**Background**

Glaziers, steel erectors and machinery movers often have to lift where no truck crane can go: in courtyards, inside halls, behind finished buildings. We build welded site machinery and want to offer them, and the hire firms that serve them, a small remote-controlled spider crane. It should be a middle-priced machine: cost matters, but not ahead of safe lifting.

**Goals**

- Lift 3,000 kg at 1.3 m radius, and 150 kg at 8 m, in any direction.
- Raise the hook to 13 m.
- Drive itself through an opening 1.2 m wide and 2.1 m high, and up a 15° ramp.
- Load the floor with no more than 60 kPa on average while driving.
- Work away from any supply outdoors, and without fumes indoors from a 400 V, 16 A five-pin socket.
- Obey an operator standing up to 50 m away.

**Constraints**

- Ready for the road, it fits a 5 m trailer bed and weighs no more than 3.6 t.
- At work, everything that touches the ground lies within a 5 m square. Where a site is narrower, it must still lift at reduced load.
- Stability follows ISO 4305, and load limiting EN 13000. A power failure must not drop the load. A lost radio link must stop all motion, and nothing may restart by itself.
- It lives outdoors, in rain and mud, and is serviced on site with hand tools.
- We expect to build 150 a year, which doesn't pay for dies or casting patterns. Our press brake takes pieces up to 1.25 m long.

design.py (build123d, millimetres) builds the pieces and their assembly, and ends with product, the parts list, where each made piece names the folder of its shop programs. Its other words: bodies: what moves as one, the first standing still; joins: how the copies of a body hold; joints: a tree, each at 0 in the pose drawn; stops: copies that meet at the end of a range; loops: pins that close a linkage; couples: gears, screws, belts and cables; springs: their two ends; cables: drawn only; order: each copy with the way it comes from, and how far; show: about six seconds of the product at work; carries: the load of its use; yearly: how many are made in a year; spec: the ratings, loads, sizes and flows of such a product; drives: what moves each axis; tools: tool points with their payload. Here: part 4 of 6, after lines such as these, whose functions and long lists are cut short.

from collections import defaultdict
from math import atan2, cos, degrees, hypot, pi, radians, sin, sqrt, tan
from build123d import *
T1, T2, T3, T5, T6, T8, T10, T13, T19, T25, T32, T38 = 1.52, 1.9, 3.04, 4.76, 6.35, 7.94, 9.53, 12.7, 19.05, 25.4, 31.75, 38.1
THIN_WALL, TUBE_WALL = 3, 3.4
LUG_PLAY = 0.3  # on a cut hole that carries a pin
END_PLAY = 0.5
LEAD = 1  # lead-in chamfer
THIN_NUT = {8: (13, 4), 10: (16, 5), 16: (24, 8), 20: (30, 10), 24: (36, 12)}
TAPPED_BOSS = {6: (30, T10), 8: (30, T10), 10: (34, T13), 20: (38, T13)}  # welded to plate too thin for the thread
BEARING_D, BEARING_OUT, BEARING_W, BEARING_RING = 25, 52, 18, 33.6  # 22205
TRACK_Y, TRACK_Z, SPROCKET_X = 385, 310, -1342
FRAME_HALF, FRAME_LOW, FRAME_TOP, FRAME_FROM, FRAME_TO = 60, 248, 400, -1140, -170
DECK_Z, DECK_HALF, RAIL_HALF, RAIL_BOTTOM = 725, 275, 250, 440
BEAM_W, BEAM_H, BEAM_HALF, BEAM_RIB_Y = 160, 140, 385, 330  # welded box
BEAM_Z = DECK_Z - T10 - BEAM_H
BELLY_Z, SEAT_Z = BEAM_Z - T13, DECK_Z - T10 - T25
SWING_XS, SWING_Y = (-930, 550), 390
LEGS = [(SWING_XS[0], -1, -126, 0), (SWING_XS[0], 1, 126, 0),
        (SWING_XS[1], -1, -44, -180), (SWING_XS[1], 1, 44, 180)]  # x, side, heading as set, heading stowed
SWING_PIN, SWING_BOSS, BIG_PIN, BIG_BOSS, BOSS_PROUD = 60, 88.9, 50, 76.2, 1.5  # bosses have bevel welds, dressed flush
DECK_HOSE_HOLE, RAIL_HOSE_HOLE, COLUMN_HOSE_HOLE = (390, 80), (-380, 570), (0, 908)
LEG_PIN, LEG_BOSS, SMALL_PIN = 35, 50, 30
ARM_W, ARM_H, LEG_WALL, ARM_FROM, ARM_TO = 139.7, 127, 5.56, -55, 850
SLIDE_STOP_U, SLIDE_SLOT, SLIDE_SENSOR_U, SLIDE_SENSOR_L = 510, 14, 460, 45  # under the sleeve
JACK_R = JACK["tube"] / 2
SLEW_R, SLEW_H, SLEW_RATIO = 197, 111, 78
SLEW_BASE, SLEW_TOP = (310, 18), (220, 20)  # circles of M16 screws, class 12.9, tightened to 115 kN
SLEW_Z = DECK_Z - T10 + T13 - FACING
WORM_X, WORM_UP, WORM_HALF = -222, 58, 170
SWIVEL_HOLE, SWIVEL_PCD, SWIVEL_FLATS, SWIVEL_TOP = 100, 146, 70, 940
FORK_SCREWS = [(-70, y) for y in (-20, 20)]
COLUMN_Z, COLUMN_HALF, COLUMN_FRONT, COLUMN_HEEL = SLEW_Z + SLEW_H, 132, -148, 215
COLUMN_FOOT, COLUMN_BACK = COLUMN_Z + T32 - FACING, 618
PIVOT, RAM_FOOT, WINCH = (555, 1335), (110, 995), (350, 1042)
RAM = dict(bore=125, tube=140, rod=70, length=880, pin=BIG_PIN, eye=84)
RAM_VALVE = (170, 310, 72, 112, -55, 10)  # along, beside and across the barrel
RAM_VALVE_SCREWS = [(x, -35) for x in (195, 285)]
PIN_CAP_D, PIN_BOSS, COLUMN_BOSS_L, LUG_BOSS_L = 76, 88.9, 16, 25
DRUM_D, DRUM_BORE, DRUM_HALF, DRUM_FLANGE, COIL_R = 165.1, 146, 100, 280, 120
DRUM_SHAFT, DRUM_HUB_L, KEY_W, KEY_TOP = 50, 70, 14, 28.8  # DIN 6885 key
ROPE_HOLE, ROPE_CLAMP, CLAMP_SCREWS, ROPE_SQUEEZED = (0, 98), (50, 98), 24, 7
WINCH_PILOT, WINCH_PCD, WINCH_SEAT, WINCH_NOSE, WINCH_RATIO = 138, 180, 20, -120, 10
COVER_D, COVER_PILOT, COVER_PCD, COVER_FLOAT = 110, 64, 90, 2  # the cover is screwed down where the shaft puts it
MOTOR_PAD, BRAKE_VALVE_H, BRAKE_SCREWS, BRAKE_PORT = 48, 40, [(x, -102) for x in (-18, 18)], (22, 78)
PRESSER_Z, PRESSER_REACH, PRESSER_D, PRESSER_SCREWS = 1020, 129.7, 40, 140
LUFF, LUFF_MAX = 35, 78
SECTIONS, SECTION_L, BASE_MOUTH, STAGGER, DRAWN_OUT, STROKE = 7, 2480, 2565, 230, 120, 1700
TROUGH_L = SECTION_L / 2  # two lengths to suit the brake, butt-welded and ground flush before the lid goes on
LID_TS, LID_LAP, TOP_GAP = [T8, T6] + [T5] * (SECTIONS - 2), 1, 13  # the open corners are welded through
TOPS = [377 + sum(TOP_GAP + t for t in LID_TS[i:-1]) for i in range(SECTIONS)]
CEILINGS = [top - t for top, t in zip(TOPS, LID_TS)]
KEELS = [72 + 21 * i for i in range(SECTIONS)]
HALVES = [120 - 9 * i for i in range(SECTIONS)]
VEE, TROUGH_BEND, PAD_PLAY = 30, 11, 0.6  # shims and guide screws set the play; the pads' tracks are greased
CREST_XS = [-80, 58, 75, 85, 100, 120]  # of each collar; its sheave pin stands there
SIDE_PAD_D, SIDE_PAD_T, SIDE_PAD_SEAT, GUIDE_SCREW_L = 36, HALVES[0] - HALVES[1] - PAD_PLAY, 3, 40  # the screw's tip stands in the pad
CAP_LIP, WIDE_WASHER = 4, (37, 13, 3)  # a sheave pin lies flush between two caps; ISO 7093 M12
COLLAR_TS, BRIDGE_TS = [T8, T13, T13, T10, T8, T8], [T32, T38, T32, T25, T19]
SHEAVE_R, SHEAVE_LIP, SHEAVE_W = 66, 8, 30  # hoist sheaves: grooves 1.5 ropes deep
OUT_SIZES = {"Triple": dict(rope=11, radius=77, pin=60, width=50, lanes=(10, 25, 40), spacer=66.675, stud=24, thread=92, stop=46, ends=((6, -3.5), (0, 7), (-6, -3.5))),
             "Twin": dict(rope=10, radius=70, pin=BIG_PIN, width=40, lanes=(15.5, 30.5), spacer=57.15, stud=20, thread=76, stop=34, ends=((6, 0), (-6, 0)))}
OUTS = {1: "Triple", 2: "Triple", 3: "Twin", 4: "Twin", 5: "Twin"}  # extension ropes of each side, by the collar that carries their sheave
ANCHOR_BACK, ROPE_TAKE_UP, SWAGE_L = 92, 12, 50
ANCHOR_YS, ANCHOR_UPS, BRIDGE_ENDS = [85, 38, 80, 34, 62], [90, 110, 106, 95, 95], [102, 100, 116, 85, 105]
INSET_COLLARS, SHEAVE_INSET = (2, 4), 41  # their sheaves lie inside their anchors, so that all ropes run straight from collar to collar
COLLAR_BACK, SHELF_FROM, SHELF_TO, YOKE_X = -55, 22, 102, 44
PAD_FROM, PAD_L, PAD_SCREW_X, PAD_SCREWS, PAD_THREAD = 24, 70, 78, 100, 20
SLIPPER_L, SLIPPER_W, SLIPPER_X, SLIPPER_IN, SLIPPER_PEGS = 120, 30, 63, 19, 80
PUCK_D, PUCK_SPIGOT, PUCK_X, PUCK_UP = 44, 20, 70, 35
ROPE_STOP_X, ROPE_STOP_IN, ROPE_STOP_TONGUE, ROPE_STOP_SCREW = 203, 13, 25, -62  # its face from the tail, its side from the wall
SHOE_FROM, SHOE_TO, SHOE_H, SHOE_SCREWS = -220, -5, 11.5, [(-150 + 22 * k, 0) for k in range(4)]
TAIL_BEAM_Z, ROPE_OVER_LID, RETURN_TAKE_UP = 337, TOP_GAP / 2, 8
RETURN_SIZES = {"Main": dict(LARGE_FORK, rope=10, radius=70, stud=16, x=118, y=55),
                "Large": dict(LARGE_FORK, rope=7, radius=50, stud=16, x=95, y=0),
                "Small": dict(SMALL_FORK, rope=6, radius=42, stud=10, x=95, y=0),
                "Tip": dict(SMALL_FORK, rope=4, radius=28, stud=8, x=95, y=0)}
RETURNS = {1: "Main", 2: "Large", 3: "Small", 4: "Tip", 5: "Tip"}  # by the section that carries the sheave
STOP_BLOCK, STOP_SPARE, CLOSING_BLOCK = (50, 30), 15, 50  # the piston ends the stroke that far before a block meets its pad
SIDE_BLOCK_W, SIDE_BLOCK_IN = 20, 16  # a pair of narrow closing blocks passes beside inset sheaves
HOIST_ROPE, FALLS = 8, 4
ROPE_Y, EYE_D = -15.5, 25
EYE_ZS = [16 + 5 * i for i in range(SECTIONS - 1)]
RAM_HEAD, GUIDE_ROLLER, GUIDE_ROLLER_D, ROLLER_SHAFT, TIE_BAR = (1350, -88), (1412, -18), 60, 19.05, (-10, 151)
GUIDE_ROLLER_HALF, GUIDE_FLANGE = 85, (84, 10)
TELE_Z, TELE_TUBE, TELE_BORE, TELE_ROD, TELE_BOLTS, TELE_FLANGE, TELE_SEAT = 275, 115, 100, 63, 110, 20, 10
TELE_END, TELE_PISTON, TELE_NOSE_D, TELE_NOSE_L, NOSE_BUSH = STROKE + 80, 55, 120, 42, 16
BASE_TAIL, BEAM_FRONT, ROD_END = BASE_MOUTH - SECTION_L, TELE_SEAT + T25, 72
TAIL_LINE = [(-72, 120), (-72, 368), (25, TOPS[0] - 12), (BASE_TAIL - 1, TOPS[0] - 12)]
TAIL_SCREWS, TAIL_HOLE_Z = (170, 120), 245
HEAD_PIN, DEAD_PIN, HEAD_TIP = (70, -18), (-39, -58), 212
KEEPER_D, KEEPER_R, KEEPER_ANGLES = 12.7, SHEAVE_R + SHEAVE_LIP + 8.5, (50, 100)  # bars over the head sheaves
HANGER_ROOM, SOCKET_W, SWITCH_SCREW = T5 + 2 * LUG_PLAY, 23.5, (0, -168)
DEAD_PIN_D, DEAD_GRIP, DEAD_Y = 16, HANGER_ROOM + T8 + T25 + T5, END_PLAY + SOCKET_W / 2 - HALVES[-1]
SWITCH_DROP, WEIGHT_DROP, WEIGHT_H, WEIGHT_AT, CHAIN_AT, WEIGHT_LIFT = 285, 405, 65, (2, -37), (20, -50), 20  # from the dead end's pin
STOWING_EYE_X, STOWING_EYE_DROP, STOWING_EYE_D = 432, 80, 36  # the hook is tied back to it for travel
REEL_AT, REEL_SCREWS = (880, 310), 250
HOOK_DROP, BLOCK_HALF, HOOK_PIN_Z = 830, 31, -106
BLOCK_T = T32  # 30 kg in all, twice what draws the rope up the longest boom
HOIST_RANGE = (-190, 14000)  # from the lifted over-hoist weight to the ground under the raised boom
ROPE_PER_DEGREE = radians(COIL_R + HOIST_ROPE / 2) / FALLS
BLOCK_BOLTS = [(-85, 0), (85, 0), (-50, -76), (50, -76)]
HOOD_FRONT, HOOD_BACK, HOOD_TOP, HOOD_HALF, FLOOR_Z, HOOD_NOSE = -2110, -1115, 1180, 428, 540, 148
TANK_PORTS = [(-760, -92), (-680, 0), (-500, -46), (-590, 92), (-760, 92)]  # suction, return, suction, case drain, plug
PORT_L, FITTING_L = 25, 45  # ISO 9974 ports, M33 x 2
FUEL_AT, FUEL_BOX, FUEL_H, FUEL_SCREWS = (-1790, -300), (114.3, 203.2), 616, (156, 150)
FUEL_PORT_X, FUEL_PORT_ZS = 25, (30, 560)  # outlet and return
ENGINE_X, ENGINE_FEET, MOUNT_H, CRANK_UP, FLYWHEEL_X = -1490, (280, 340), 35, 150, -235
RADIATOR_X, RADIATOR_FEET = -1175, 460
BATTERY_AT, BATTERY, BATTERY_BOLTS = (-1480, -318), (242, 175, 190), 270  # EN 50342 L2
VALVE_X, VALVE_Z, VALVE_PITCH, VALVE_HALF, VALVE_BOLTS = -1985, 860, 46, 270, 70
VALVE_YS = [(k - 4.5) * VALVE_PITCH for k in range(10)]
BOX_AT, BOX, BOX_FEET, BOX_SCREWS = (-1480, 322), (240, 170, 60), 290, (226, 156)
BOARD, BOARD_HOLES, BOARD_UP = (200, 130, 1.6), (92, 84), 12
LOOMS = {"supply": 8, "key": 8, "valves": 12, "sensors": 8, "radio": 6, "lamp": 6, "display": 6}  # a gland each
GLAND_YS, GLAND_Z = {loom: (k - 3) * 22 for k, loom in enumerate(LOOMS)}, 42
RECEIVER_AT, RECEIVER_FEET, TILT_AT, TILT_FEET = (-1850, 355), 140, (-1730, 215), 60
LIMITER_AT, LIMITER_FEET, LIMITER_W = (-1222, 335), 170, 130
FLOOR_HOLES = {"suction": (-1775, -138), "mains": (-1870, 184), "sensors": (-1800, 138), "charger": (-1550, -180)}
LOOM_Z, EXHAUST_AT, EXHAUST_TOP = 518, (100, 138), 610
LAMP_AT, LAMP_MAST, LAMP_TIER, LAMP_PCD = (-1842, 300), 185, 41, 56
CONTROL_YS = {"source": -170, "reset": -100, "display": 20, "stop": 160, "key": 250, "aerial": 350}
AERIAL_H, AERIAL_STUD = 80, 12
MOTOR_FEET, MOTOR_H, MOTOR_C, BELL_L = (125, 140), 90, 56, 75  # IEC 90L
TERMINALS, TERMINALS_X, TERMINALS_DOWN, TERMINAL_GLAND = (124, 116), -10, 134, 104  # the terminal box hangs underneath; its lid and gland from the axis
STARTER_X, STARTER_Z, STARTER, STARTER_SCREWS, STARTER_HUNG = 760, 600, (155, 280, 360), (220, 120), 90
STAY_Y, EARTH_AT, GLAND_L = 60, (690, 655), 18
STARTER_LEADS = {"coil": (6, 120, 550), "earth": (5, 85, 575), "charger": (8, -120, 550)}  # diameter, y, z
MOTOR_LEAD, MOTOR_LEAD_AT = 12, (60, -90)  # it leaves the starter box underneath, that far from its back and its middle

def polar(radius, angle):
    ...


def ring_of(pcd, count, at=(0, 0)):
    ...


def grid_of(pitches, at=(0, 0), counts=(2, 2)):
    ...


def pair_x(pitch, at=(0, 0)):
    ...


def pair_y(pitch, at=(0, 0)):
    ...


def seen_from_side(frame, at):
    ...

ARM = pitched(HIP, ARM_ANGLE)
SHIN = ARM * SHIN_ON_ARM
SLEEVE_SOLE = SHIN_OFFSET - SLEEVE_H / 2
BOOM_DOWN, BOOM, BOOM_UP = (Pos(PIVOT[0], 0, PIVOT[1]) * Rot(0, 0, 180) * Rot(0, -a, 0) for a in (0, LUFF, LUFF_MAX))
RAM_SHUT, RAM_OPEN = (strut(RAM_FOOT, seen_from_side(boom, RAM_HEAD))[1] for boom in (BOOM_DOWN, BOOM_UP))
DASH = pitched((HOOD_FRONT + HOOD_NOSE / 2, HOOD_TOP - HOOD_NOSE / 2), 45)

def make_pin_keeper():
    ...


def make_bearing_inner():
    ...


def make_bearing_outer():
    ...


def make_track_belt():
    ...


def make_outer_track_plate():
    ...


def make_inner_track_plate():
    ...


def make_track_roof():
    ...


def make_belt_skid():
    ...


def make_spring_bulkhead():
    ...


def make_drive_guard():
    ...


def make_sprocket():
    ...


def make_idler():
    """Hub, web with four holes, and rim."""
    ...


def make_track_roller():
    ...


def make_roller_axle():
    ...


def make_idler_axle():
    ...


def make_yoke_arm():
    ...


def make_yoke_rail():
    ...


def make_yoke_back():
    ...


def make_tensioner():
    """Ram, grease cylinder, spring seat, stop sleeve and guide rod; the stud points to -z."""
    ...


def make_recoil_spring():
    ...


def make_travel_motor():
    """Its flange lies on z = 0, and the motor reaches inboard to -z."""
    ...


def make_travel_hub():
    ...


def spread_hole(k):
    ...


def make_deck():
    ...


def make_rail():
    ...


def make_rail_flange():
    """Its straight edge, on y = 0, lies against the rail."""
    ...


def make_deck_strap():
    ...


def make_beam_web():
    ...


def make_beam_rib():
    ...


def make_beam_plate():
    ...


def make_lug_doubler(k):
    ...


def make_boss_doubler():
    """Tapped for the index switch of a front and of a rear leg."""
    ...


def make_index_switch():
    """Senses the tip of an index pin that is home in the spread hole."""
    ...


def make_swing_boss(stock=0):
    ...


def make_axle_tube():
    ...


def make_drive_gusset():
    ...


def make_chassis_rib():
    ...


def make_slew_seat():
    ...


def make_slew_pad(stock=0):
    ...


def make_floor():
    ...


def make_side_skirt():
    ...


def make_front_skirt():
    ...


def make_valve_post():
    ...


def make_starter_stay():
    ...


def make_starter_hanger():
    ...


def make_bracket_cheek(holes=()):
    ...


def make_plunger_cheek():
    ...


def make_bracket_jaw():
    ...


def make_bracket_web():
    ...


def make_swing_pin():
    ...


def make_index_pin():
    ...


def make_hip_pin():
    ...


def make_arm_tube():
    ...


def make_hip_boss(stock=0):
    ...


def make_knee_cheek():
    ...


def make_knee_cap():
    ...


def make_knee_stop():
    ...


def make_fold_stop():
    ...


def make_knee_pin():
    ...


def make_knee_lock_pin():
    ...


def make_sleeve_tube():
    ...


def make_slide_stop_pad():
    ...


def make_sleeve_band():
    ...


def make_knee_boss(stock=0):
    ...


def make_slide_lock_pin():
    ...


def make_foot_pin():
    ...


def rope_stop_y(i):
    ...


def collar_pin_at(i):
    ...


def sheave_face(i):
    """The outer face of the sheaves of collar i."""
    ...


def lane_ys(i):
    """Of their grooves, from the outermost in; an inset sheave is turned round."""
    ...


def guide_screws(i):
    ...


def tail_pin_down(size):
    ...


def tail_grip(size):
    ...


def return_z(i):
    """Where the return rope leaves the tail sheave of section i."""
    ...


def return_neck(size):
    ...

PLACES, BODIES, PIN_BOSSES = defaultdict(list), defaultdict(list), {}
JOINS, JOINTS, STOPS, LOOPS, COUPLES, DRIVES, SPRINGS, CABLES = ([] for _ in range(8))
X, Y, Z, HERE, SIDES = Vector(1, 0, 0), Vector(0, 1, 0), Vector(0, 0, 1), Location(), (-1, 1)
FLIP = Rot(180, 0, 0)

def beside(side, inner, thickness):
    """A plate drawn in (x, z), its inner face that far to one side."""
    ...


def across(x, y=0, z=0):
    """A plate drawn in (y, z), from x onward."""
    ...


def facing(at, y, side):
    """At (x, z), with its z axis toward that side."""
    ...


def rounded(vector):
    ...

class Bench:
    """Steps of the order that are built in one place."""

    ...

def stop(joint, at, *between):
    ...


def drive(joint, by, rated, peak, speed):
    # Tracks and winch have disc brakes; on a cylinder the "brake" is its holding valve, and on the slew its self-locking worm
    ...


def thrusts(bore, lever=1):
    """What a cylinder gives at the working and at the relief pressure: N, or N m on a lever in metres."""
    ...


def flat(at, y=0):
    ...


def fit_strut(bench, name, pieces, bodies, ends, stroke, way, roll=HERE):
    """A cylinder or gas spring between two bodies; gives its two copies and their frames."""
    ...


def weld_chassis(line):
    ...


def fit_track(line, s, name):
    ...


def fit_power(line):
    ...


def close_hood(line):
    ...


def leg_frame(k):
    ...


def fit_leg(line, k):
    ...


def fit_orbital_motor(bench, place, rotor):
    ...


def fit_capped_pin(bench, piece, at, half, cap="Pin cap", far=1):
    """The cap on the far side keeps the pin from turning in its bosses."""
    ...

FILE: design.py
def fit_column(line):
    deck, seat = Pos(0, 0, SLEW_Z), Pos(0, 0, SEAT_Z)
    worm_end = facing((WORM_X, SLEW_Z + WORM_UP), -WORM_HALF, 1)
    _, ring, worm = line.step([line.copy("Slew housing", deck), line.copy("Slew ring", deck, "column"), line.copy("Slew worm", worm_end, "slew worm")], Z * 400)
    line.screws("Cap screw M16x60", seat * FLIP, ring_of(*SLEW_BASE), 200, -X * 400, -Z * 400)
    motor = fit_orbital_motor(line, worm_end, "slew worm")
    line.step([line.copy("Swivel body", seat), line.copy("Swivel spindle", seat, "column")], -Z * 270, X * 30, -Z * 650)
    line.screws("Cap screw M10x30", seat * Pos(0, 0, -12) * FLIP, ring_of(SWIVEL_PCD, 4), 160)
    line.joint("slew", "hinge", "chassis", "column", (0, 0, SLEW_Z + WORM_UP), Z)
    line.joint("slew worm", "hinge", "chassis", "slew worm", (WORM_X, 0, SLEW_Z + WORM_UP), Y)
    COUPLES.append({"follows": "slew worm", "drive": "slew", "ratio": SLEW_RATIO, "between": [worm, ring], "unit": True})
    drive("slew", motor, 3800, 4700, 6)  # 115 N m x 78 x 0.42

    column = Bench("column", "column")
    base = column.put("Column base", Pos(0, 0, COLUMN_FOOT) * FLIP)
    cheeks = [column.put(piece, beside(s, COLUMN_HALF, T13), Z * 60, weld=[base]) for s, piece in zip(SIDES, ("Near column cheek", "Far column cheek"))]
    column.put("Column front", across(COLUMN_FRONT + 10), -60, weld=[base, *cheeks])
    column.put("Column back", across(COLUMN_BACK), weld=cheeks)
    for s, cheek in zip(SIDES, cheeks):
        for at in (PIVOT, RAM_FOOT):
            PIN_BOSSES[at, s] = column.put("Column boss", facing(at, s * COLUMN_HALF, s), weld=[cheek])
    roller_at = (COLUMN_BACK - PRESSER_REACH, PRESSER_Z)
    column.step([column.copy("Presser arm", Pos(COLUMN_BACK, 0, PRESSER_Z)), column.copy("Presser roller", facing(roller_at, -87.5, 1), "presser roller")], -Z * 200)
    column.screws("Bolt M8x20", across(COLUMN_BACK + T10, 0, PRESSER_Z), pair_x(PRESSER_SCREWS))
    column.joint("presser roller", "hinge", "column", "presser roller", flat(roller_at), Y)
    column.put("Column grommet", facing(COLUMN_HOSE_HOLE, COLUMN_HALF, 1))
    top = line.on("column")
    top.take(column, Z * 300)
    top.screws("Cap screw M16x55", Pos(0, 0, COLUMN_FOOT), ring_of(*SLEW_TOP), 100)
    top.put("Swivel fork", Pos(0, 0, COLUMN_FOOT), 150)
    top.screws("Bolt M8x30", Pos(0, 0, COLUMN_FOOT + T13), FORK_SCREWS, 100)

    drum = Bench("drum", "drum", facing(WINCH, 0, 1))
    core = drum.put("Drum core", Pos(0, 0, -DRUM_HALF))
    discs = [drum.put("Drum flange", Pos(0, 0, -DRUM_HALF - T10), -60, weld=[core]), drum.put("Drum web", HERE, 150, weld=[core])]
    for s, disc, hub_z in zip(SIDES, discs, (END_PLAY - COLUMN_HALF, COLUMN_HALF + T13 + WINCH_NOSE - 4 - DRUM_HUB_L)):
        drum.put("Drum hub", Pos(0, 0, hub_z), s * 180, weld=[disc])
    drum.put("Drum ring", Pos(0, 0, DRUM_HALF), weld=[core])
    drum.put("Rope coil", Pos(0, 0, 1 - DRUM_HALF), "wound", linked=[core])
    clamp = Pos(*ROPE_CLAMP, -DRUM_HALF - T10 - ROPE_SQUEEZED) * FLIP
    drum.put("Rope clamp", clamp)
    drum.screws("Bolt M8x22", clamp * Pos(0, 0, T6), pair_y(CLAMP_SCREWS))
    top.take(drum, Z * 600)
    gearbox, cover = facing(WINCH, COLUMN_HALF + T13, 1), facing(WINCH, -COLUMN_HALF - T13, 1)
    motor_seat = gearbox * Pos(0, 0, WINCH_SEAT) * FLIP
    _, shaft, sun = top.step([top.copy("Winch gearbox", gearbox), top.copy("Winch shaft", gearbox, "drum"), top.copy("Winch sun shaft", motor_seat, "winch rotor")], Y * 330)
    top.screws("Cap screw M12x30", gearbox * Pos(0, 0, 14), ring_of(WINCH_PCD, 6), 170)
    motor = fit_orbital_motor(top, motor_seat, "winch rotor")
    top.put("Brake valve", motor_seat, Z * 100)
    top.screws("Cap screw M8x50", motor_seat * facing((0, 0), MOTOR_PAD + BRAKE_VALVE_H, 1), [(x, -z) for x, z in BRAKE_SCREWS], 80)
    journal = cover * Pos(0, 0, T13 - BEARING_W)
    rings = top.step([top.copy("Bearing inner ring", journal, "drum"), top.copy("Bearing outer ring", journal)], -Y * 60)
    JOINS.append([rings[0], shaft, "press"])
    top.put("Bearing cover", cover, -60)
    top.screws("Cap screw M8x25", cover * Pos(0, 0, -14) * FLIP, ring_of(COVER_PCD, 4))
    top.joint("winch", "hinge", "column", "drum", flat(WINCH), -Y)
    top.joint("winch rotor", "hinge", "column", "winch rotor", tuple(motor_seat.position), -Y)
    COUPLES.append({"follows": "winch rotor", "drive": "winch", "ratio": WINCH_RATIO, "between": [sun, shaft], "unit": True})
    COUPLES.append({"follows": "winch", "drive": "hoist", "ratio": 1 / ROPE_PER_DEGREE, "cable": True})
    drive("hoist", motor, 33000, 41000, 135)  # 115 N m x 10 x 0.95 on the top layer: 8.8 kN of line pull, four falls


def weld_section(i):
    top, keel, half, tail = TOPS[i], KEELS[i], HALVES[i], -SECTION_L
    bench = Bench(f"section {i + 1}", f"section {i + 1}", MOUTHS[i])
    rear = bench.put(f"Trough {i + 1}", Pos(-TROUGH_L, 0, 0) * Rot(0, 0, -90))
    front = bench.put(f"Trough {i + 1}", Pos(-TROUGH_L, 0, 0) * Rot(0, 0, 90), X * 60, weld=[rear])
    roof = Bench(f"lid {i + 1}", bench.body, bench.frame)
    lid = roof.put(f"Lid {i + 1}", Pos(0, 0, CEILINGS[i]), weld=[rear, front])
    if i:
        piece, x = (f"Tail beam {i + 1}", BEAM_FRONT - T19) if i > 1 else ("Barrel bulkhead", TELE_SEAT)
        beam = roof.put(piece, across(tail + x), -Z * 60, weld=[lid, rear])
        at = (CLOSING_BLOCK / 2 - STAGGER, 0)
        piece, centres = ("Side closing block", pair_y(2 * (half - SIDE_BLOCK_IN), at)) if i - 1 in INSET_COLLARS else ("Closing block", [at])
        blocks = [roof.put(piece, Pos(*centre, top), weld=[lid]) for centre in centres]
        stop(STAGES[i], -DRAWN_OUT, blocks[0], f"Lid {i}-1")
    for s in SIDES:
        if i in RETURNS:
            size = RETURN_SIZES[RETURNS[i]]
            roof.put(f"{RETURNS[i]} tail lug", Pos(tail, size["y"], top) * beside(s, size["gap"] / 2, size["lug"]), -Z * 100, weld=[lid, beam])
    rope_stops = [Pos(tail + ROPE_STOP_X, s * rope_stop_y(i), top) for s in SIDES if i - 1 in OUTS]
    for place in rope_stops:
        roof.put(f"{OUTS[i - 1]} rope seat", place * Pos(0, 0, -T5 - T13), -150, weld=[lid])
    bench.take(roof, Z * 100)
    if i < SECTIONS - 1:
        cheeks = [bench.put(f"Collar cheek {i + 1}", beside(s, half, COLLAR_TS[i]), Y * s * 60, weld=[front]) for s in SIDES]
        for s, cheek in zip(SIDES, cheeks):
            bosses = bench.screws("Guide boss" if i else "Base guide boss", facing((0, 0), s * (half + COLLAR_TS[i]), s), [(u, -s * w) for u, w in guide_screws(i)])
            JOINS.extend([boss, cheek, "weld"] for boss in bosses)
        shelf = bench.put(f"Pad shelf {i + 1}", Pos(0, 0, keel - T13), -300, weld=cheeks)
        yoke = bench.put(f"Rope yoke {i + 1}", across(YOKE_X), -Z * 300, weld=[shelf, *cheeks])
        if i < len(BRIDGE_TS):
            bench.put(f"Anchor bridge {i + 1}", across(CREST_XS[i] - ANCHOR_BACK - BRIDGE_TS[i], 0, top), Z * 250, weld=cheeks)
    else:
        cheeks = [bench.put("Head cheek", beside(s, half, T8), Y * s * 60, weld=[front]) for s in SIDES]
        bench.put("Head web", across(0), 260, weld=cheeks)
        for angle in KEEPER_ANGLES:
            bench.put("Rope keeper", Pos(*flat(HEAD_PIN)) * facing(polar(KEEPER_R, angle), -half, 1), X * 200, weld=cheeks)
        nose = bench.put("Head nose", across(HEAD_TIP - 8 - T8), weld=cheeks)
        bench.put("Head roof", Pos(0, 0, top - T5), weld=[lid, nose, *cheeks])
        spacer = bench.put("Dead end block", Pos(*flat(DEAD_PIN)) * beside(1, half - T25, T25), -Z * 200, weld=[cheeks[1]])
        bench.put("Dead end ear", Pos(*flat(DEAD_PIN)) * beside(1, half - T25 - T5, T5), -Z * 200, weld=[spacer])
    if i == 0:
        boom = bench.on(bench.body, BOOM)
        bulkhead = boom.put("Rod bulkhead", across(BASE_TAIL - T32), -60, weld=[rear])
        heels = [boom.put("Heel plate", beside(s, half, T10), Y * s * 60, weld=[rear, bulkhead]) for s in SIDES]
        lugs = [boom.put("Lug plate", beside(s, half, T10), Y * s * 60, weld=[rear, front]) for s in SIDES]
        for s, lug in zip(SIDES, lugs):
            PIN_BOSSES[RAM_HEAD, s] = boom.put("Lug boss", facing(RAM_HEAD, s * half, s), weld=[lug])
        for x, trough in ((1235, rear), (1455, front)):
            boom.put("Lug saddle", across(x), -Z * 320, weld=[trough, *lugs])
        ends = [facing((0, 0), s * (COLUMN_HALF - END_PLAY), -s) for s in SIDES]
        bosses = [boom.put("Pivot boss", end, -100, weld=[heel]) for end, heel in zip(ends, heels)]
        boom.put("Tie bar", facing(TIE_BAR, END_PLAY - COLUMN_HALF, 1), 300, weld=heels)
        boom.put("Tail plate", HERE, -X * 200, weld=heels)
        boom.put("Reel pad", facing(REEL_AT, -half, -1), weld=[rear])
        crest = keel + (TROUGH_BEND + T5) * (1 / cos(radians(VEE)) - 1)
        boom.put("Stowing eye", Pos(STOWING_EYE_X, 0, crest) * beside(1, -T10 / 2, T10), -Z * 60, weld=[rear])
        for end, boss in zip(ends, bosses):
            boom.put(f"Bush {BIG_PIN}", end * Pos(0, 0, LEAD), -60, press=[boss])
    else:
        under = Pos(0, 0, keel) * Rot(VEE, 0, 0) * Pos(0, 32, 0) * FLIP
        bench.put("Stop block", Pos(PAD_FROM - STAGGER - STROKE - STOP_SPARE - STOP_BLOCK[0] / 2, 0, 0) * under, -Z * 300, weld=[rear])
        for s in SIDES:
            bench.put("Keel puck", Pos(tail + PUCK_X, 0, keel) * Rot(s * VEE, 0, 0) * Pos(0, s * PUCK_UP, 0), -40, press=[rear])
            slipper = Pos(tail + SLIPPER_X, s * (half - SLIPPER_IN), top)
            bench.put("Slipper shim", slipper)
            bench.put("Top slipper", slipper * Pos(0, 0, TOP_GAP - PAD_PLAY) * FLIP, -40, press=[lid])
    for place in rope_stops:
        bench.put(f"{OUTS[i - 1]} rope stop", place)
        bench.put("Button screw M10x20", place * Pos(ROPE_STOP_SCREW, 0, 5.5))
    if i - 1 in RETURNS:  # screwed in to the rope's measured length while its other end is free
        size = RETURN_SIZES[RETURNS[i - 1]]
        end = Bench(f"return end {i}", bench.body, bench.frame * across(tail + BEAM_FRONT - T19, size["y"], return_z(i - 1)) * FLIP)
        end.put(f"{RETURNS[i - 1]} return stud", HERE)
        end.put(f"Thin nut M{size['stud']}", HERE, -40)
        bench.take(end, -X * 60)
    if i < SECTIONS - 1:
        JOINS.append([bench.pin("Rope eye", EYE_D, across(YOKE_X + T13, ROPE_Y, EYE_ZS[i]) * FLIP, T13), yoke, "press"])
    return bench


def fit_sheave(bench, name, piece, at, y, way, bush=f"Bush {SMALL_PIN}", width=SHEAVE_W, side=1):
    place = facing(at, y - side * width / 2, side)
    wheel = Bench(name, name, bench.frame)
    wheel.put(bush, place, press=[wheel.put(piece, place)])
    bench.take(wheel, way)
    bench.joint(name, "hinge", bench.body, name, flat(at, y), Y)


def fit_return_rope(section, i):
    """The rope that came in with the next section is drawn up through the lid's slot, and its sheave is dropped into the bight."""
    size, wheel = RETURN_SIZES[RETURNS[i]], f"tail sheave {i + 1}"
    at, y, grip = (size["x"] - SECTION_L, TOPS[i] - tail_pin_down(size)), size["y"], tail_grip(size)
    if size["fork"] == "Large":
        fit_sheave(section, wheel, f"{RETURNS[i]} tail sheave", at, y, Z * 200)
    else:
        section.put(f"{RETURNS[i]} tail sheave", facing(at, y, 1), Z * 120, body=wheel)
        section.joint(wheel, "hinge", section.body, wheel, flat(at, y), Y)
    under_beam = [Z * (TAIL_BEAM_Z - 25 - at[1])] * (i > 1)
    section.pin(f"{size['fork']} tail pin", size["pin"], facing(at, y - grip / 2, 1), grip, -grip - 9, *under_beam, -X * 180)
    section.put("Rope shoe", Pos(-STAGGER - DRAWN_OUT, y, CEILINGS[i - 1]), body=f"section {i}")  # rides in on this lid, and is screwed up under the outer one


def fit_stage(mouth, section, i):
    """Slides section i, with all that lies in it, into the next larger one, and fits that one's collar."""
    top, half = TOPS[i - 1], HALVES[i - 1]
    mouth.take(section, X * (SECTION_L + 400))
    mouth.joint(STAGES[i], "slide", mouth.body, section.body, (0, 0, TELE_Z), X, (-DRAWN_OUT, STROKE - DRAWN_OUT))
    mouth.put(f"Mouth pad {i}", across(PAD_FROM, 0, KEELS[i - 1]), 120, -Z * 350)
    mouth.screws("Bolt M8x30", Pos(PAD_SCREW_X, 0, KEELS[i - 1] - T13) * FLIP, pair_y(PAD_SCREWS))
    for s in SIDES:
        guides, wall = [(u, -s * w) for u, w in guide_screws(i - 1)], facing((0, 0), s * (HALVES[i] + PAD_PLAY), s)
        for at in guides:
            mouth.put("Side pad", wall * Pos(*at, 0), X * 120)
        mouth.screws("Guide screw", wall * Pos(0, 0, SIDE_PAD_T - SIDE_PAD_SEAT), guides)
        mouth.screws("Thin nut M20", facing((0, 0), s * (half + COLLAR_TS[i - 1] + TAPPED_BOSS[20][1]), s), guides)
    if i in RETURNS:
        mouth.screws("Button screw M10x16", Pos(0, RETURN_SIZES[RETURNS[i]]["y"], top), SHOE_SCREWS)
        size = OUT_SIZES[OUTS[i]]
        bridge, studs, d = across(CREST_XS[i - 1] - ANCHOR_BACK, 0, top + ANCHOR_UPS[i - 1]), pair_x(2 * ANCHOR_YS[i - 1]), size["stud"]
        for k, at in enumerate(studs):
            end = Bench(f"rope end {i}.{k + 1}", mouth.body, mouth.frame * bridge * Pos(*at, 0))
            end.put(f"{OUTS[i]} rope stud", Pos(0, 0, THIN_NUT[d][1] + ROPE_TAKE_UP))
            end.put(f"Thin nut M{d}", HERE, -size["thread"])
            mouth.take(end, X * size["thread"])
        mouth.screws(f"Nut M{d}", bridge * Pos(0, 0, -BRIDGE_TS[i - 1]) * FLIP, studs)
    if i - 1 in OUTS:
        size, at, grip = OUT_SIZES[OUTS[i - 1]], collar_pin_at(i - 1), 2 * (half + COLLAR_TS[i - 1])
        piece, bush = {"Triple": ("Triple sheave", "Bush 60x50"), "Twin": ("Collar sheave", "Bush 50")}[OUTS[i - 1]]
        face, inset = sheave_face(i - 1), i - 1 in INSET_COLLARS
        for s, which in zip(SIDES, ("far", "near")):
            fit_sheave(mouth, f"{which} sheave {i}", piece, at, s * (face - size["width"] / 2), Z * 250, bush, size["width"], s if inset else -s)
            if inset:
                mouth.put(f"Side spacer {i}", facing(at, s * (face + END_PLAY), s), X * 60, Z * 200)
        mouth.put(f"Collar spacer {i}", facing(at, size["width"] + END_PLAY - face, 1), X * 60, Z * 200)
        mouth.put(f"Collar pin {i}", facing(at, grip / 2, -1), -grip - 30)
        for s in SIDES:
            end = facing(at, s * grip / 2, s)
            mouth.put(f"{OUTS[i - 1]} pin cap", end)
            mouth.put("Wide washer M12", end * Pos(0, 0, T5))
            mouth.put("Bolt M12x25", end * Pos(0, 0, T5 + WIDE_WASHER[2]))


def fit_telescope_cylinder(section):
    flange, cylinder = across(TELE_SEAT - SECTION_L, 0, TELE_Z), Bench("telescope cylinder", section.body, section.frame)
    ram = cylinder.step([cylinder.copy("Telescope rod", across(-SECTION_L - STAGGER - DRAWN_OUT, 0, TELE_Z), "section 1"), cylinder.copy("Telescope barrel", flange)], Z * 60)
    cylinder.put("Barrel nose", flange * Pos(0, 0, TELE_END))
    cylinder.put("Nose bush", flange * Pos(0, 0, TELE_END + TELE_NOSE_L) * FLIP, -60)
    cylinder.put("Bolt M10x60", flange * Pos(0, 0, TELE_END + TELE_NOSE_L + THIN_WALL), 80)
    section.take(cylinder, -X * (TELE_END + 180))
    section.screws("Cap screw M12x35", flange * Pos(0, 0, -TELE_FLANGE) * FLIP, grid_of((TELE_BOLTS, TELE_BOLTS)))
    stop(STAGES[1], STROKE - DRAWN_OUT, *ram)
    drive(STAGES[1], ram, *thrusts(TELE_BORE), 68)  # on 32 l/min; it draws in with 60% of these
    COUPLES.extend({"follows": stage, "drive": STAGES[1], "ratio": 1, "cable": True} for stage in STAGES[2:])


def fit_boom(line):
    boom, *_ = sections = [weld_section(i) for i in range(SECTIONS)]
    for i in reversed(range(1, SECTIONS)):  # from the smallest outward, so that each rope is reeved at an open tail
        if i in RETURNS:
            fit_return_rope(sections[i], i)
        if i == 1:
            fit_telescope_cylinder(sections[i])
        fit_stage(sections[i - 1], sections[i], i)
    head = boom.on(f"section {SECTIONS}", MOUTHS[-1])
    for s, which in zip(SIDES, ("far", "near")):
        fit_sheave(head, f"{which} head sheave", "Hoist sheave", HEAD_PIN, -s * ROPE_Y, -Z * 200)
        head.put("Head spacer", facing(HEAD_PIN, s * (SHEAVE_W + 2 * END_PLAY), s), -Z * 150)
    head.pin("Head pin", SMALL_PIN, facing(HEAD_PIN, HALVES[-1] + T8, -1), 2 * (HALVES[-1] + T8))
    base = boom.on("section 1", BOOM)
    base.put("Rod nut", across(BASE_TAIL - T32, 0, TELE_Z) * FLIP, 220)
    base.put("Tail cover", across(TAIL_LINE[0][0] - T5 - T2), -60)
    base.screws("Button screw M4x8", across(TAIL_LINE[0][0] - T5 - T2, 0, TAIL_HOLE_Z) * FLIP, grid_of(TAIL_SCREWS))
    base.put("Length reel", facing(REEL_AT, -HALVES[0] - T10, -1))
    base.screws("Bolt M8x12", facing(REEL_AT, -HALVES[0] - T10 - 4, -1), pair_x(REEL_SCREWS))
    guide = Bench("rope guide", base.body, BOOM)
    guide.put("Roller shaft", facing(GUIDE_ROLLER, -HALVES[0], 1))
    guide.put("Guide roller", facing(GUIDE_ROLLER, 0, 1), 240, body="guide roller")
    for s in SIDES:
        guide.put("Roller spacer", facing(GUIDE_ROLLER, s * (GUIDE_ROLLER_HALF + END_PLAY), s), 100)
    base.take(guide, -Z * 200)
    for s in SIDES:
        base.put("Bolt M10x25", facing(GUIDE_ROLLER, s * (HALVES[0] + T10), s))
    base.joint("guide roller", "hinge", "section 1", "guide roller", flat(GUIDE_ROLLER), Y)

    column, cylinder = line.on("column"), Bench("luff cylinder", "luff cylinder barrel")
    ram, (barrel, _) = fit_strut(cylinder, "luff cylinder", ("Luff cylinder barrel", "Luff cylinder rod"), ("column", "section 1"),
                                 (RAM_FOOT, seen_from_side(BOOM, RAM_HEAD)), (RAM_SHUT, RAM_OPEN), Z * 500, FLIP)
    valve = cylinder.on(cylinder.body, barrel)
    valve.put("Counterbalance valve", HERE, Y * 60)
    valve.screws("Cap screw M8x50", facing((0, 0), RAM_VALVE[3], 1), [(x, -z) for x, z in RAM_VALVE_SCREWS], 80)
    column.take(cylinder, Z * 500)
    fit_capped_pin(column, "Column pin", RAM_FOOT, COLUMN_HALF + COLUMN_BOSS_L, "Foot pin cap")
    column.take(boom, Z * 400 + X * 280)
    fit_capped_pin(column, "Column pin", PIVOT, COLUMN_HALF + COLUMN_BOSS_L)
    fit_capped_pin(line.on("section 1", BOOM), "Lug pin", RAM_HEAD, HALVES[0] + LUG_BOSS_L, far=-1)
    column.joint("luff", "hinge", "column", "section 1", flat(PIVOT), Y, (-LUFF, LUFF_MAX - LUFF))
    drive("luff", ram, *thrusts(RAM["bore"], 0.567), 4.4)
    return barrel


def hang_dead_end(head):
    """The rope's socket and the over-hoist switch swing on one pin; the weight holds the switch shut through its chain, until the block lifts it."""
    eye, outside = Pos(*flat(DEAD_END)), -HALVES[-1] - T8
    head.put("Wedge socket", facing(DEAD_END, DEAD_Y + SOCKET_W / 2, -1), -Z * 200, body="dead end")
    switch = Bench("over-hoist switch", "over-hoist switch", facing(DEAD_END, outside - LUG_PLAY, -1))
    switch.put("Switch hanger", HERE)
    switch.put("Over-hoist switch", HERE, -60)
    switch.put("Button screw M6x10", Pos(*SWITCH_SCREW, -3) * FLIP)
    head.take(switch, -Y * 100)
    head.pin("Dead end pin", DEAD_PIN_D, facing(DEAD_END, outside - HANGER_ROOM, 1), DEAD_GRIP)
    head.joint("dead end", "hinge", head.body, "dead end", flat(DEAD_END, DEAD_Y), Y, slack=True)
    head.joint("switch hanger", "hinge", head.body, switch.body, flat(DEAD_END, outside - HANGER_ROOM / 2), Y, slack=True)
    head.put("Over-hoist weight", eye * Pos(*WEIGHT_AT, -WEIGHT_DROP - WEIGHT_H), -100, body="over-hoist weight")
    upper, lower = (spot(eye, *CHAIN_AT, -drop) for drop in (SWITCH_DROP, WEIGHT_DROP))
    head.joint("over-hoist", "cord", switch.body, "over-hoist weight", tuple(upper), -Z, (-WEIGHT_LIFT, 0))
    rope(4, (switch.body, upper), ("over-hoist weight", lower))  # the chain


def reeve_hook(line):
    head = line.on(f"section {SECTIONS}")
    hang_dead_end(head)
    hook_block = Bench("hook block", "hook block", Pos(*flat(BLOCK)))
    grip = 2 * (BLOCK_HALF + BLOCK_T)
    hook_block.put("Block cheek", beside(-1, BLOCK_HALF, BLOCK_T))
    hook_block.screws("Bolt M10x140", facing((0, 0), -grip / 2, -1), BLOCK_BOLTS, 170)
    for at in BLOCK_BOLTS:
        hook_block.put("Block spacer", facing(at, -BLOCK_HALF, 1), 120)
    hook_block.put("Block cheek", beside(1, BLOCK_HALF, BLOCK_T), Y * 80)
    hook_block.screws("Lock nut M10", facing((0, 0), grip / 2, 1), [(x, -z) for x, z in BLOCK_BOLTS])
    for s, which in zip(SIDES, ("near", "far")):
        fit_sheave(hook_block, f"{which} block sheave", "Hoist sheave", (0, 0), -s * ROPE_Y, Z * 200)
    hook_block.pin("Block pin", SMALL_PIN, facing((0, 0), -grip / 2, 1), grip)
    eye = Pos(0, 0, HOOK_PIN_Z)
    hook_block.step([hook_block.copy("Hook swivel", eye, "hook swivel"), hook_block.copy("Hook", eye, "hook")], -Z * 100)
    hook_block.pin("Block pin", SMALL_PIN, facing((0, HOOK_PIN_Z), -grip / 2, 1), grip)
    head.take(hook_block, -Z * 200)
    head.joint("hoist", "cord", head.body, "hook block", flat(NOSE), -Z, HOIST_RANGE)
    hook_block.joint("hook tilt", "hinge", "hook block", "hook swivel", (0, 0, HOOK_PIN_Z), Y, slack=True)
    hook_block.joint("hook turn", "hinge", "hook swivel", "hook", (0, 0, HOOK_PIN_Z - 45), Z)

def cable(d, finish, *route):
    """A hose or lead through corner points, with bends of four diameters; a name changes the body that carries it."""
    corners = []
    for item in route:
        if isinstance(item, str):
            body = item
        else:
            corners.append((body, Vector(item)))
    runs = [b[1] - a[1] for a, b in zip(corners, corners[1:])]
    through = [(*corners[0], runs[0])]
    for k, (body, corner) in enumerate(corners[1:-1]):
        before, after = runs[k], runs[k + 1]
        room = min(before.length * (0.49 if k else 0.95), after.length * (0.49 if k < len(runs) - 2 else 0.95))
        back = min(max(4 * d * tan(radians(before.get_angle(after) / 2)), d), room)
        through += [(body, corner - before.normalized() * back, before), (body, corner + after.normalized() * back, after)]
    through.append((*corners[-1], runs[-1]))
    CABLES.append({"d": d, "finish": finish, "through": [[body, rounded(at), rounded(way.normalized())] for body, at, way in through]})


def rope(d, *points):
    """A taut wire rope through (body, point) pairs."""
    ways = [(b[1] - a[1]) for a, b in zip(points[:1] + points[:-1], points[1:] + points[-1:])]
    CABLES.append({"d": d, "finish": "steel", "through": [[body, rounded(at), rounded(way.normalized())] for (body, at), way in zip(points, ways)]})


def spot(frame, *point):
    return (frame * Pos(*point)).position


def around(body, frame, centre, y, radius, start, end):
    turns = [polar(radius, start + (end - start) * k / 6) for k in range(7)]
    return [(body, spot(frame, centre[0] + dx, y, centre[1] + dz)) for dx, dz in turns]


def lay_ropes():
    head = f"section {SECTIONS}"
    wound, *_, leaves = around("column", HERE, WINCH, -ROPE_Y, COIL_R + HOIST_ROPE / 2, 31, 46)
    rope(HOIST_ROPE, ("drum", wound[1]), leaves,
         *around("section 1", BOOM, GUIDE_ROLLER, ROPE_Y, (GUIDE_ROLLER_D + HOIST_ROPE) / 2, 100, 90)[::6],
         *[(f"section {i + 1}", spot(MOUTHS[i], YOKE_X, ROPE_Y, z)) for i, z in enumerate(EYE_ZS)],
         *around(head, HERE, NOSE, -ROPE_Y, SHEAVE_R, 90 - LUFF, 180), *around("hook block", HERE, BLOCK, -ROPE_Y, SHEAVE_R, 180, 360),
         *around(head, HERE, NOSE, ROPE_Y, SHEAVE_R, 0, 180), *around("hook block", HERE, BLOCK, ROPE_Y, SHEAVE_R, 180, 360),
         ("dead end", Vector(DEAD_END[0], DEAD_Y, DEAD_END[1] - 185)))
    for i in RETURNS:
        (outer, a), (middle, b), (inner, c) = ((f"section {k + 1}", MOUTHS[k]) for k in (i - 1, i, i + 1))
        size = OUT_SIZES[OUTS[i]]
        swage_x, middle_lane = CREST_XS[i - 1] - ANCHOR_BACK + THIN_NUT[size["stud"]][1] + ROPE_TAKE_UP + SWAGE_L, sum(lane_ys(i)) / len(size["lanes"])
        for s in SIDES:
            for lane, (out, up) in zip(lane_ys(i), size["ends"]):
                rope(size["rope"], (outer, spot(a, swage_x, s * (ANCHOR_YS[i - 1] + out), TOPS[i - 1] + ANCHOR_UPS[i - 1] + up)),
                     *around(middle, b, collar_pin_at(i), s * lane, size["radius"], 90, -90),
                     (inner, spot(c, ROPE_STOP_X - SECTION_L, s * (rope_stop_y(i + 1) + 0.85 * (lane - middle_lane)), TOPS[i + 1] + ROPE_OVER_LID)))
        size = RETURN_SIZES[RETURNS[i]]
        rope(size["rope"], (outer, spot(a, SHOE_FROM, size["y"], TOPS[i] + ROPE_OVER_LID)),
             *around(middle, b, (size["x"] - SECTION_L, TOPS[i] - tail_pin_down(size)), size["y"], size["radius"], 90, 270),
             (inner, spot(c, BEAM_FRONT - T19 - return_neck(size) - SWAGE_L - SECTION_L, size["y"], return_z(i))))


def lay_hoses(jacks, ram):
    black, wrapped = "black rubber", "#d99a1e plastic"
    swivel_z, valve_z, (hole_x, hole_z) = SEAT_Z - 125, WINCH[1] + MOTOR_PAD + BRAKE_VALVE_H / 2, RAIL_HOSE_HOLE
    for p in SIDES:  # the A and B line of each service
        x, z = VALVE_X + 25 * p, 492 + 13 * p

        def service(section, until):
            y = VALVE_YS[section]
            return "chassis", (x, y, VALVE_Z - 45), (x, y, z), (until, y, z)

        for k, (section, jack) in enumerate(zip((1, 2, 0, 3), jacks)):
            s = LEGS[k][1]
            valve = (f"leg {k + 1} cylinder barrel", spot(jack, -90, 14 * p, JACK_R + 26), spot(jack, 80, 14 * p, JACK_R + 26))
            if k < 2:
                y = s * (185 + 15 * p)
                cable(14, black, *service(section, -1300), (-1075, y, z), (-1075, y, 890 - 12 * p), (-1075, s * 320, 890 - 12 * p), *valve)
            else:
                hole = (DECK_HOSE_HOLE[0] - 12 * p, s * DECK_HOSE_HOLE[1])
                cable(14, wrapped if p > 0 else black, *service(section, -480), (-280, s * 160, 545 + 8 * p), (120, s * 160, 545 + 8 * p),
                      (250, hole[1], 545 + 8 * p), (330, hole[1], 610 + 8 * p), (*hole, 660), (*hole, 785), *valve)
        cable(14, wrapped if p > 0 else black, *service(4, hole_x - 12 * p), (hole_x - 12 * p, -170, hole_z), (hole_x - 12 * p, -295, hole_z),
              (-335 - 12 * p, -295, SLEW_Z + WORM_UP + 16 * p), (WORM_X - 44, -295, SLEW_Z + WORM_UP + 16 * p))
        for section, port in zip((5, 6, 7), (-30, 0, 30)):
            cable(14, black, *service(section, -200), (port, 16 * p, z), (port, 16 * p, swivel_z))
        for section, s in zip((8, 9), SIDES):
            cable(14, black, *service(section, -1560), (SPROCKET_X, s * 70, TRACK_Z + 16 * p), (SPROCKET_X, s * (TRACK_Y - FRAME_HALF - 135), TRACK_Z + 16 * p))
        y = 92 + 10 * p  # the luff cylinder's pair lies in a loop, which opens as the boom rises
        cable(14, black, "column", (9 * p, -SWIVEL_FLATS / 2, 895), (9 * p, -y, 895), (-105, -y, 895), (-105, -y, 990), (50, -y, 990), "luff cylinder barrel",
              spot(ram, 110, y, -30), spot(ram, RAM_VALVE[0], y, -30))
        cable(14, black, "column", (39, 9 * p, 901), (570, 9 * p, 901), (570, 9 * p, 1200), "section 1", spot(BOOM, -52, -9 * p, 15), spot(BOOM, -48, -9 * p, TELE_Z),
              spot(BOOM, BASE_TAIL - ROD_END, -9 * p, TELE_Z))
        cable(14, black, "column", (9 * p, SWIVEL_FLATS / 2, COLUMN_HOSE_HOLE[1]), (9 * p, 280 - 10 * p, COLUMN_HOSE_HOLE[1]), (200, 267 - 10 * p, valve_z), (WINCH[0] - 30, 267 - 10 * p, valve_z))
    brake_x, brake_y, brake_z = WINCH[0] + BRAKE_PORT[0], COLUMN_HALF + T13 + WINCH_SEAT, WINCH[1] + BRAKE_PORT[1]
    cable(8, black, "column", (brake_x, brake_y + 80, brake_z), (brake_x, brake_y, brake_z))  # from the shuttle valve to the winch's brake
    (diesel_x, _, diesel_z), (mains_x, _, mains_z) = (spot(pump, 0, 0, -50) for pump in PUMPS)
    tank_z, suction, mains = DECK_Z - PORT_L - FITTING_L, FLOOR_HOLES["suction"], FLOOR_HOLES["mains"]
    cable(25, black, "chassis", (*TANK_PORTS[0], tank_z), (*TANK_PORTS[0], 440), (*suction, 440), (*suction, diesel_z), (diesel_x, -41, diesel_z))
    cable(25, black, "chassis", (*TANK_PORTS[2], tank_z), (*TANK_PORTS[2], 440), (40, -160, 440), (mains_x, -160, mains_z), (mains_x, -41, mains_z))
    cable(19, black, "chassis", (diesel_x, 0, diesel_z + 50), (diesel_x, 0, 990), (VALVE_X, 0, 990), (VALVE_X, 0, VALVE_Z + 42))
    cable(14, black, "chassis", (mains_x, 41, mains_z), (mains_x, 150, mains_z), (100, mains[1], 455), (*mains, 455), (*mains, 640), (-1840, mains[1], 740), (-1840, mains[1], 980),
          (VALVE_X, mains[1], 980), (VALVE_X, mains[1], VALVE_Z + 42))
    cable(25, black, "chassis", (VALVE_X, 0, VALVE_Z - 42), (VALVE_X, 0, 455), (*TANK_PORTS[1], 455), (*TANK_PORTS[1], tank_z))
    for s in SIDES:  # case drains
        x, y = TANK_PORTS[3][0], TANK_PORTS[3][1] + 8 * s
        cable(10, black, "chassis", (SPROCKET_X + 32, s * (TRACK_Y - FRAME_HALF - 135), TRACK_Z), (SPROCKET_X + 32, s * 130, TRACK_Z), (-1080, y, 410), (x, y, 410), (x, y, tank_z))
    feed, spill = ((FUEL_AT[0] + FUEL_PORT_X, FUEL_AT[1] + FUEL_BOX[1] / 2 + T10 + 22, FLOOR_Z + T5 + z) for z in FUEL_PORT_ZS)
    cable(8, black, "chassis", feed, (feed[0] + 14, -155, feed[2]), (-1690, -150, 640), (-1620, -150, 690), (-1620, -110, 690))
    cable(8, black, "chassis", spill, (spill[0], -40, spill[2]), (spill[0], -40, 940), (ENGINE_X - 165, -40, 940))
    for x, y, z, rise in ((145, 0, 1020, 40), (170, 85, 690, 0)):  # coolant
        cable(28, black, "chassis", (ENGINE_X + x, y, z), (RADIATOR_X - 30, y, z + rise))


def lay_wires(jacks, ram):
    black, red = "black plastic", "red plastic"
    post_y, post_z, gland_z = BATTERY_AT[1] + 62, FLOOR_Z + BATTERY[2], FLOOR_Z + GLAND_Z
    minus, plus = (x for x, _ in pair_x(190, BATTERY_AT))

    lanes = {loom: BOX_AT[1] + y for loom, y in GLAND_YS.items()}

    def from_board(loom, out, *route):
        x, y = BOX_AT[0] - 70, lanes[loom]
        cable(LOOMS[loom], black, "chassis", (x, y, FLOOR_Z + BOARD_UP + BOARD[2]), (x, y, gland_z), (out, y, gland_z), *route)

    def behind(control, depth, offset=0):
        return spot(DASH, offset, CONTROL_YS[control], T2 - 45 - depth)

    cable(10, red, "chassis", (plus, post_y, post_z), (plus, post_y, 790), (plus - 30, -150, 765), (ENGINE_X, -140, 765))  # starter
    cable(10, black, "chassis", (minus, post_y, post_z), (minus, post_y, 850), (minus, -110, 850))  # earth strap
    fork = (BATTERY_AT[0], post_y - 50, 830)
    from_board("supply", -1700, (-1700, lanes["supply"], 1135), (-1680, fork[1], 1135), (*fork[:2], 950), fork)
    for post, colour in ((plus, red), (minus, black)):  # its two cores; the red one is fused at the post
        cable(4, colour, "chassis", fork, (*fork[:2], 800), (post, post_y - 6, 770), (post, post_y - 6, post_z))
    from_board("key", -1690, (-1690, lanes["key"], 940), behind("key", 60, 5), behind("key", 0, 5))
    cable(8, black, "chassis", behind("key", 0, -5), behind("key", 40, -5), behind("stop", 40, 5), behind("stop", 0, 5))
    cable(6, black, "chassis", behind("stop", 0, -5), behind("stop", 70, -5), (-1750, 60, 1040), (-1720, 40, 950), (ENGINE_X - 165, 40, 950))  # start, glow, fuel solenoid
    cable(6, black, "chassis", behind("stop", 0), behind("stop", 100), behind("reset", 100, 5), behind("reset", 0, 5))
    cable(6, black, "chassis", behind("reset", 0, -5), behind("reset", 40, -5), behind("source", 40), behind("source", 0))
    from_board("valves", -1715, (-1715, lanes["valves"], VALVE_Z + 21), (-1790, VALVE_YS[-1], VALVE_Z + 21), (VALVE_X + 110, VALVE_YS[-1], VALVE_Z + 21))
    from_board("radio", RECEIVER_AT[0] + RECEIVER_FEET / 2 - 12)
    cable(5, black, "chassis", (*RECEIVER_AT, FLOOR_Z + 55), (*RECEIVER_AT, 900), behind("aerial", 60), spot(DASH, 0, CONTROL_YS["aerial"], T2 - AERIAL_STUD))
    from_board("lamp", -1690, (-1690, lanes["lamp"], 1000), (*LAMP_AT, 1090), (*LAMP_AT, HOOD_TOP + T2 - 16))
    from_board("display", -1715, (-1715, lanes["display"], 1010), (-1880, 60, 1015), behind("display", 60), behind("display", 0))
    from_board("sensors", -1745, (-1745, TILT_AT[1] + 55, gland_z - 25), (-1745, TILT_AT[1] + 20, gland_z - 25))
    cable(8, black, "chassis", (TILT_AT[0] + TILT_FEET / 2 - 12, TILT_AT[1], gland_z - 22), (LIMITER_AT[0], TILT_AT[1], gland_z - 22),
          (LIMITER_AT[0], LIMITER_AT[1] - LIMITER_W / 2, gland_z - 22))  # the limiter's supply, sensors and cut-out contacts
    hole, swivel_z = FLOOR_HOLES["sensors"], SEAT_Z - 125
    bus = ["chassis", (*TILT_AT, FLOOR_Z + 28), (*TILT_AT, 610), (*hole, 610), (*hole, LOOM_Z)]
    cable(6, black, *bus, (-100, hole[1], LOOM_Z), (0, 42, LOOM_Z), (0, 42, swivel_z))
    for k, jack in enumerate(jacks):  # ground pressure switches in the lock valves
        s = LEGS[k][1]
        rise = (-1075, s * 225) if k < 2 else (DECK_HOSE_HOLE[0], s * (DECK_HOSE_HOLE[1] + 20))
        lane = rise[1] if k < 2 else s * 178
        climb = [(*rise, 850), (-1075, s * 320, 850)] if k < 2 else [(*rise, 540), (*rise, 770)]
        cable(5, black, *bus, (-1400, lane, LOOM_Z), (rise[0], lane, LOOM_Z), *climb, f"leg {k + 1} cylinder barrel", spot(jack, -90, 0, JACK_R + 10), spot(jack, 80, 0, JACK_R + 10))
        arm, shin, under = leg_frame(k) * ARM, leg_frame(k) * SHIN, SLEEVE_SOLE + LEG_WALL - SLIDE_SENSOR_L + 8
        cable(4, black, f"leg {k + 1} cylinder barrel", spot(jack, 125, 32, 80), spot(jack, 125, JACK_R + 10, 80), spot(jack, 125, JACK_R + 10, -50), f"leg {k + 1} arm", spot(arm, 170, 55, 72),
              spot(arm, 560, 55, 72), spot(arm, 580, 88, 72), spot(arm, 600, 88, -80), f"leg {k + 1} shin", spot(shin, 330, 0, under), spot(shin, SLIDE_SENSOR_U - 9, 0, under))  # slide sensor
        (x, y), z, end = spread_hole(k), BEAM_Z + 40, LEGS[k][0] + (BEAM_W / 2 + 7) * (1 if k > 1 else -1)
        to_loom = [(end, s * 280, z), (*rise, z)] if k < 2 else [(end, s * 280, z), (end + 25, s * 215, z), (end + 25, s * 215, 540), (rise[0], s * 170, 540)]
        cable(4, black, "chassis", (x + 11 * (1 if k > 1 else -1), y, z), (end, y, z), *to_loom)  # index switch
    cable(6, black, "column", (0, 25, 928), (0, 112, 928), (185, 112, 928), (185, 112, 1180), (290, 95, 1400), "section 1", spot(BOOM, 430, -95, 5), spot(BOOM, 560, -145, 70),
          spot(BOOM, 700, -140, REEL_AT[1] + 55), spot(BOOM, REEL_AT[0] - 89, -140, REEL_AT[1] + 55))
    cable(5, black, "column", (0, -25, 928), (0, -120, 928), (-85, -120, 928), (-85, -120, 985), (62, -120, 1020), "luff cylinder barrel", spot(ram, 110, 104, -5), spot(ram, 170, 104, -5))  # pressure sensor
    cable(4, black, "column", (25, 0, 928), (70, 0, 928), (230, 60, 890), (545, 60, 890), (545, 60, PRESSER_Z), (COLUMN_BACK - 44, 60, PRESSER_Z))  # last wraps
    eye = Pos(*flat(DEAD_END))
    cable(4, black, "section 1", spot(BOOM, REEL_AT[0] + 105, -175, REEL_AT[1]), f"section {SECTIONS}", spot(MOUTHS[-1], 30, -175, REEL_AT[1]), spot(MOUTHS[-1], 20, -100, 150),
          spot(eye, 90, 95, 10), spot(eye, 90, -100, 10), spot(eye, 10, -100, 10), "over-hoist switch", spot(eye, 25, -100, -70), spot(eye, 72, -60, -230), spot(eye, 44, -60, -230))  # length cord, over-hoist signal
    (coil_d, *coil), (earth_d, *earth), (charger_d, *charger) = STARTER_LEADS.values()
    cable(charger_d, red, "chassis", (STARTER_X, *charger), (695, *charger), (660, -200, 528), (300, -236, LOOM_Z), (-1300, -236, LOOM_Z), (*FLOOR_HOLES["charger"], 500),
          (*FLOOR_HOLES["charger"], 620), (-1550, -205, 690), (-1550, -205, 870), (*fork[:2], 870), fork)
    terminals, under = (SWING_XS[1] + TERMINALS_X + TERMINALS[0] / 2, 0, BELLY_Z - MOTOR_H - TERMINAL_GLAND), (STARTER_X + MOTOR_LEAD_AT[0], MOTOR_LEAD_AT[1])
    cable(MOTOR_LEAD, black, "chassis", (*under, STARTER_Z - STARTER[2] / 2), (*under, 352), (690, *terminals[1:]), terminals)  # 400 V, four cores
    cable(coil_d, black, *bus, (-1400, 236, LOOM_Z), (300, 236, LOOM_Z), (660, 200, 535), (695, *coil), (STARTER_X, *coil))  # contactor coil
    lug = (EARTH_AT[0], STAY_Y + T6 + 3.6)
    cable(earth_d, "#8db600 plastic", "chassis", (*lug, EARTH_AT[1] - 22), (*lug, earth[1]), (STARTER_X - 30, *earth), (STARTER_X, *earth))


MOUTHS = [BOOM * Pos(BASE_MOUTH + i * (STAGGER + DRAWN_OUT), 0, 0) for i in range(SECTIONS)]
STAGES = [None, "telescope", *[f"stage {i}" for i in range(2, SECTIONS)]]
NOSE, DEAD_END = (seen_from_side(MOUTHS[-1], at) for at in (HEAD_PIN, DEAD_PIN))
BLOCK = (NOSE[0], NOSE[1] - HOOK_DROP)
PUMPS = [Pos(x, 0, z) * Rot(0, 90, 0) for x, z in ((ENGINE_X + FLYWHEEL_X, FLOOR_Z + MOUNT_H + CRANK_UP),
                                                  (SWING_XS[1] - MOTOR_FEET[0] / 2 - MOTOR_C - BELL_L, BELLY_Z - MOTOR_H))]


def build_crane():
    line = Bench("crane", "chassis")
    weld_chassis(line)
    for side, name in zip(SIDES, ("near", "far")):
        fit_track(line, side, name)
    fit_power(line)
    close_hood(line)
    jacks = [fit_leg(line, k) for k in range(len(LEGS))]
    fit_column(line)
    ram = fit_boom(line)
    reeve_hook(line)
    lay_ropes()
    lay_hoses(jacks, ram)
    lay_wires(jacks, ram)
    return line.steps


def from_the_root(body):
    return [j for joint in JOINTS if joint["on"] == body for j in (joint, *from_the_root(joint["moves"]))]


def placed(name, piece):
    return [place * piece for place in PLACES[name]]


ORDER = build_crane()

if __name__ == "__main__":
    assembly = Compound(children=[
        *placed("Deck", make_deck()),  # Deck
        *placed("Rail", make_rail()),  # Rail
        *placed("Rail flange", make_rail_flange()),  # Rail flange
        *placed("Deck strap", make_deck_strap()),  # Deck strap
        *placed("Beam web", make_beam_web()),  # Beam web
        *placed("Beam rib", make_beam_rib()),  # Beam rib
        *placed("Beam plate", make_beam_plate()),  # Beam plate
        *placed("Slew seat", make_slew_seat()),  # Slew seat
        *placed("Slew pad", make_slew_pad()),  # Slew pad
        *placed("Chassis rib", make_chassis_rib()),  # Chassis rib
        *placed("Swing boss", make_swing_boss()),  # Swing boss
        *placed("Front lug doubler", make_lug_doubler(0)),  # Front lug doubler
        *placed("Rear lug doubler", make_lug_doubler(2)),  # Rear lug doubler
        *placed("Boss doubler", make_boss_doubler()),  # Boss doubler
        *placed("Drive gusset", make_drive_gusset()),  # Drive gusset
        *placed("Axle tube", make_axle_tube()),  # Axle tube
        *placed("Floor", make_floor()),  # Floor
        *placed("Side skirt", make_side_skirt()),  # Side skirt
        *placed("Front skirt", make_front_skirt()),  # Front skirt
        *placed("Valve post", make_valve_post()),  # Valve post
        *placed("Starter stay", make_starter_stay()),  # Starter stay
        *placed("Starter hanger", make_starter_hanger()),  # Starter hanger
        *placed("Inner track plate", make_inner_track_plate()),  # Inner track plate
        *placed("Outer track plate", make_outer_track_plate()),  # Outer track plate
        *placed("Track roof", make_track_roof()),  # Track roof
        *placed("Belt skid", make_belt_skid()),  # Belt skid
        *placed("Spring bulkhead", make_spring_bulkhead()),  # Spring bulkhead
        *placed("Drive guard", make_drive_guard()),  # Drive guard
        *placed("Sprocket", make_sprocket()),  # Sprocket
        *placed("Idler", make_idler()),  # Idler
        *placed("Track roller", make_track_roller()),  # Track roller
        *placed("Roller axle", make_roller_axle()),  # Roller axle
        *placed("Idler axle", make_idler_axle()),  # Idler axle
        *placed("Yoke arm", make_yoke_arm()),  # Yoke arm
        *placed("Yoke back", make_yoke_back()),  # Yoke back
        *placed("Yoke rail", make_yoke_rail()),  # Yoke rail
        *placed("Recoil spring", make_recoil_spring()),  # Recoil spring
        *placed("Tensioner", make_tensioner()),  # Tensioner
        *placed("Track belt", make_track_belt()),  # Track belt
        *placed("Travel motor", make_travel_motor()),  # Travel motor
        *placed("Travel hub", make_travel_hub()),  # Travel hub
        *placed("Bearing inner ring", make_bearing_inner()),  # Bearing inner ring
        *placed("Bearing outer ring", make_bearing_outer()),  # Bearing outer ring
        *placed("Bracket cheek", make_bracket_cheek()),  # Bracket cheek
        *placed("Plunger cheek", make_plunger_cheek()),  # Plunger cheek
        *placed("Bracket jaw", make_bracket_jaw()),  # Bracket jaw
        *placed("Bracket web", make_bracket_web()),  # Bracket web
        *placed("Swing pin", make_swing_pin()),  # Swing pin
        *placed("Index pin", make_index_pin()),  # Index pin
        *placed("Index switch", make_index_switch()),  # Index switch
        *placed("Hip pin", make_hip_pin()),  # Hip pin
        *placed("Knee pin", make_knee_pin()),  # Knee pin
        *placed("Pin keeper", make_pin_keeper()),  # Pin keeper
        *placed("Foot pin", make_foot_pin()),  # Foot pin
        *placed("Knee lock pin", make_knee_lock_pin()),  # Knee lock pin
        *placed("Slide lock pin", make_slide_lock_pin()),  # Slide lock pin
        *placed("Arm tube", make_arm_tube()),  # Arm tube
        *placed("Knee cheek", make_knee_cheek()),  # Knee cheek
        *placed("Knee cap", make_knee_cap()),  # Knee cap
        *placed("Knee stop", make_knee_stop()),  # Knee stop
        *placed("Fold stop", make_fold_stop()),  # Fold stop
        *placed("Hip boss", make_hip_boss()),  # Hip boss
        *placed("Knee boss", make_knee_boss()),  # Knee boss
        *placed("Sleeve tube", make_sleeve_tube()),  # Sleeve tube
        *placed("Sleeve band", make_sleeve_band()),  # Sleeve band
        *placed("Slide stop pad", make_slide_stop_pad()),  # Slide stop pad
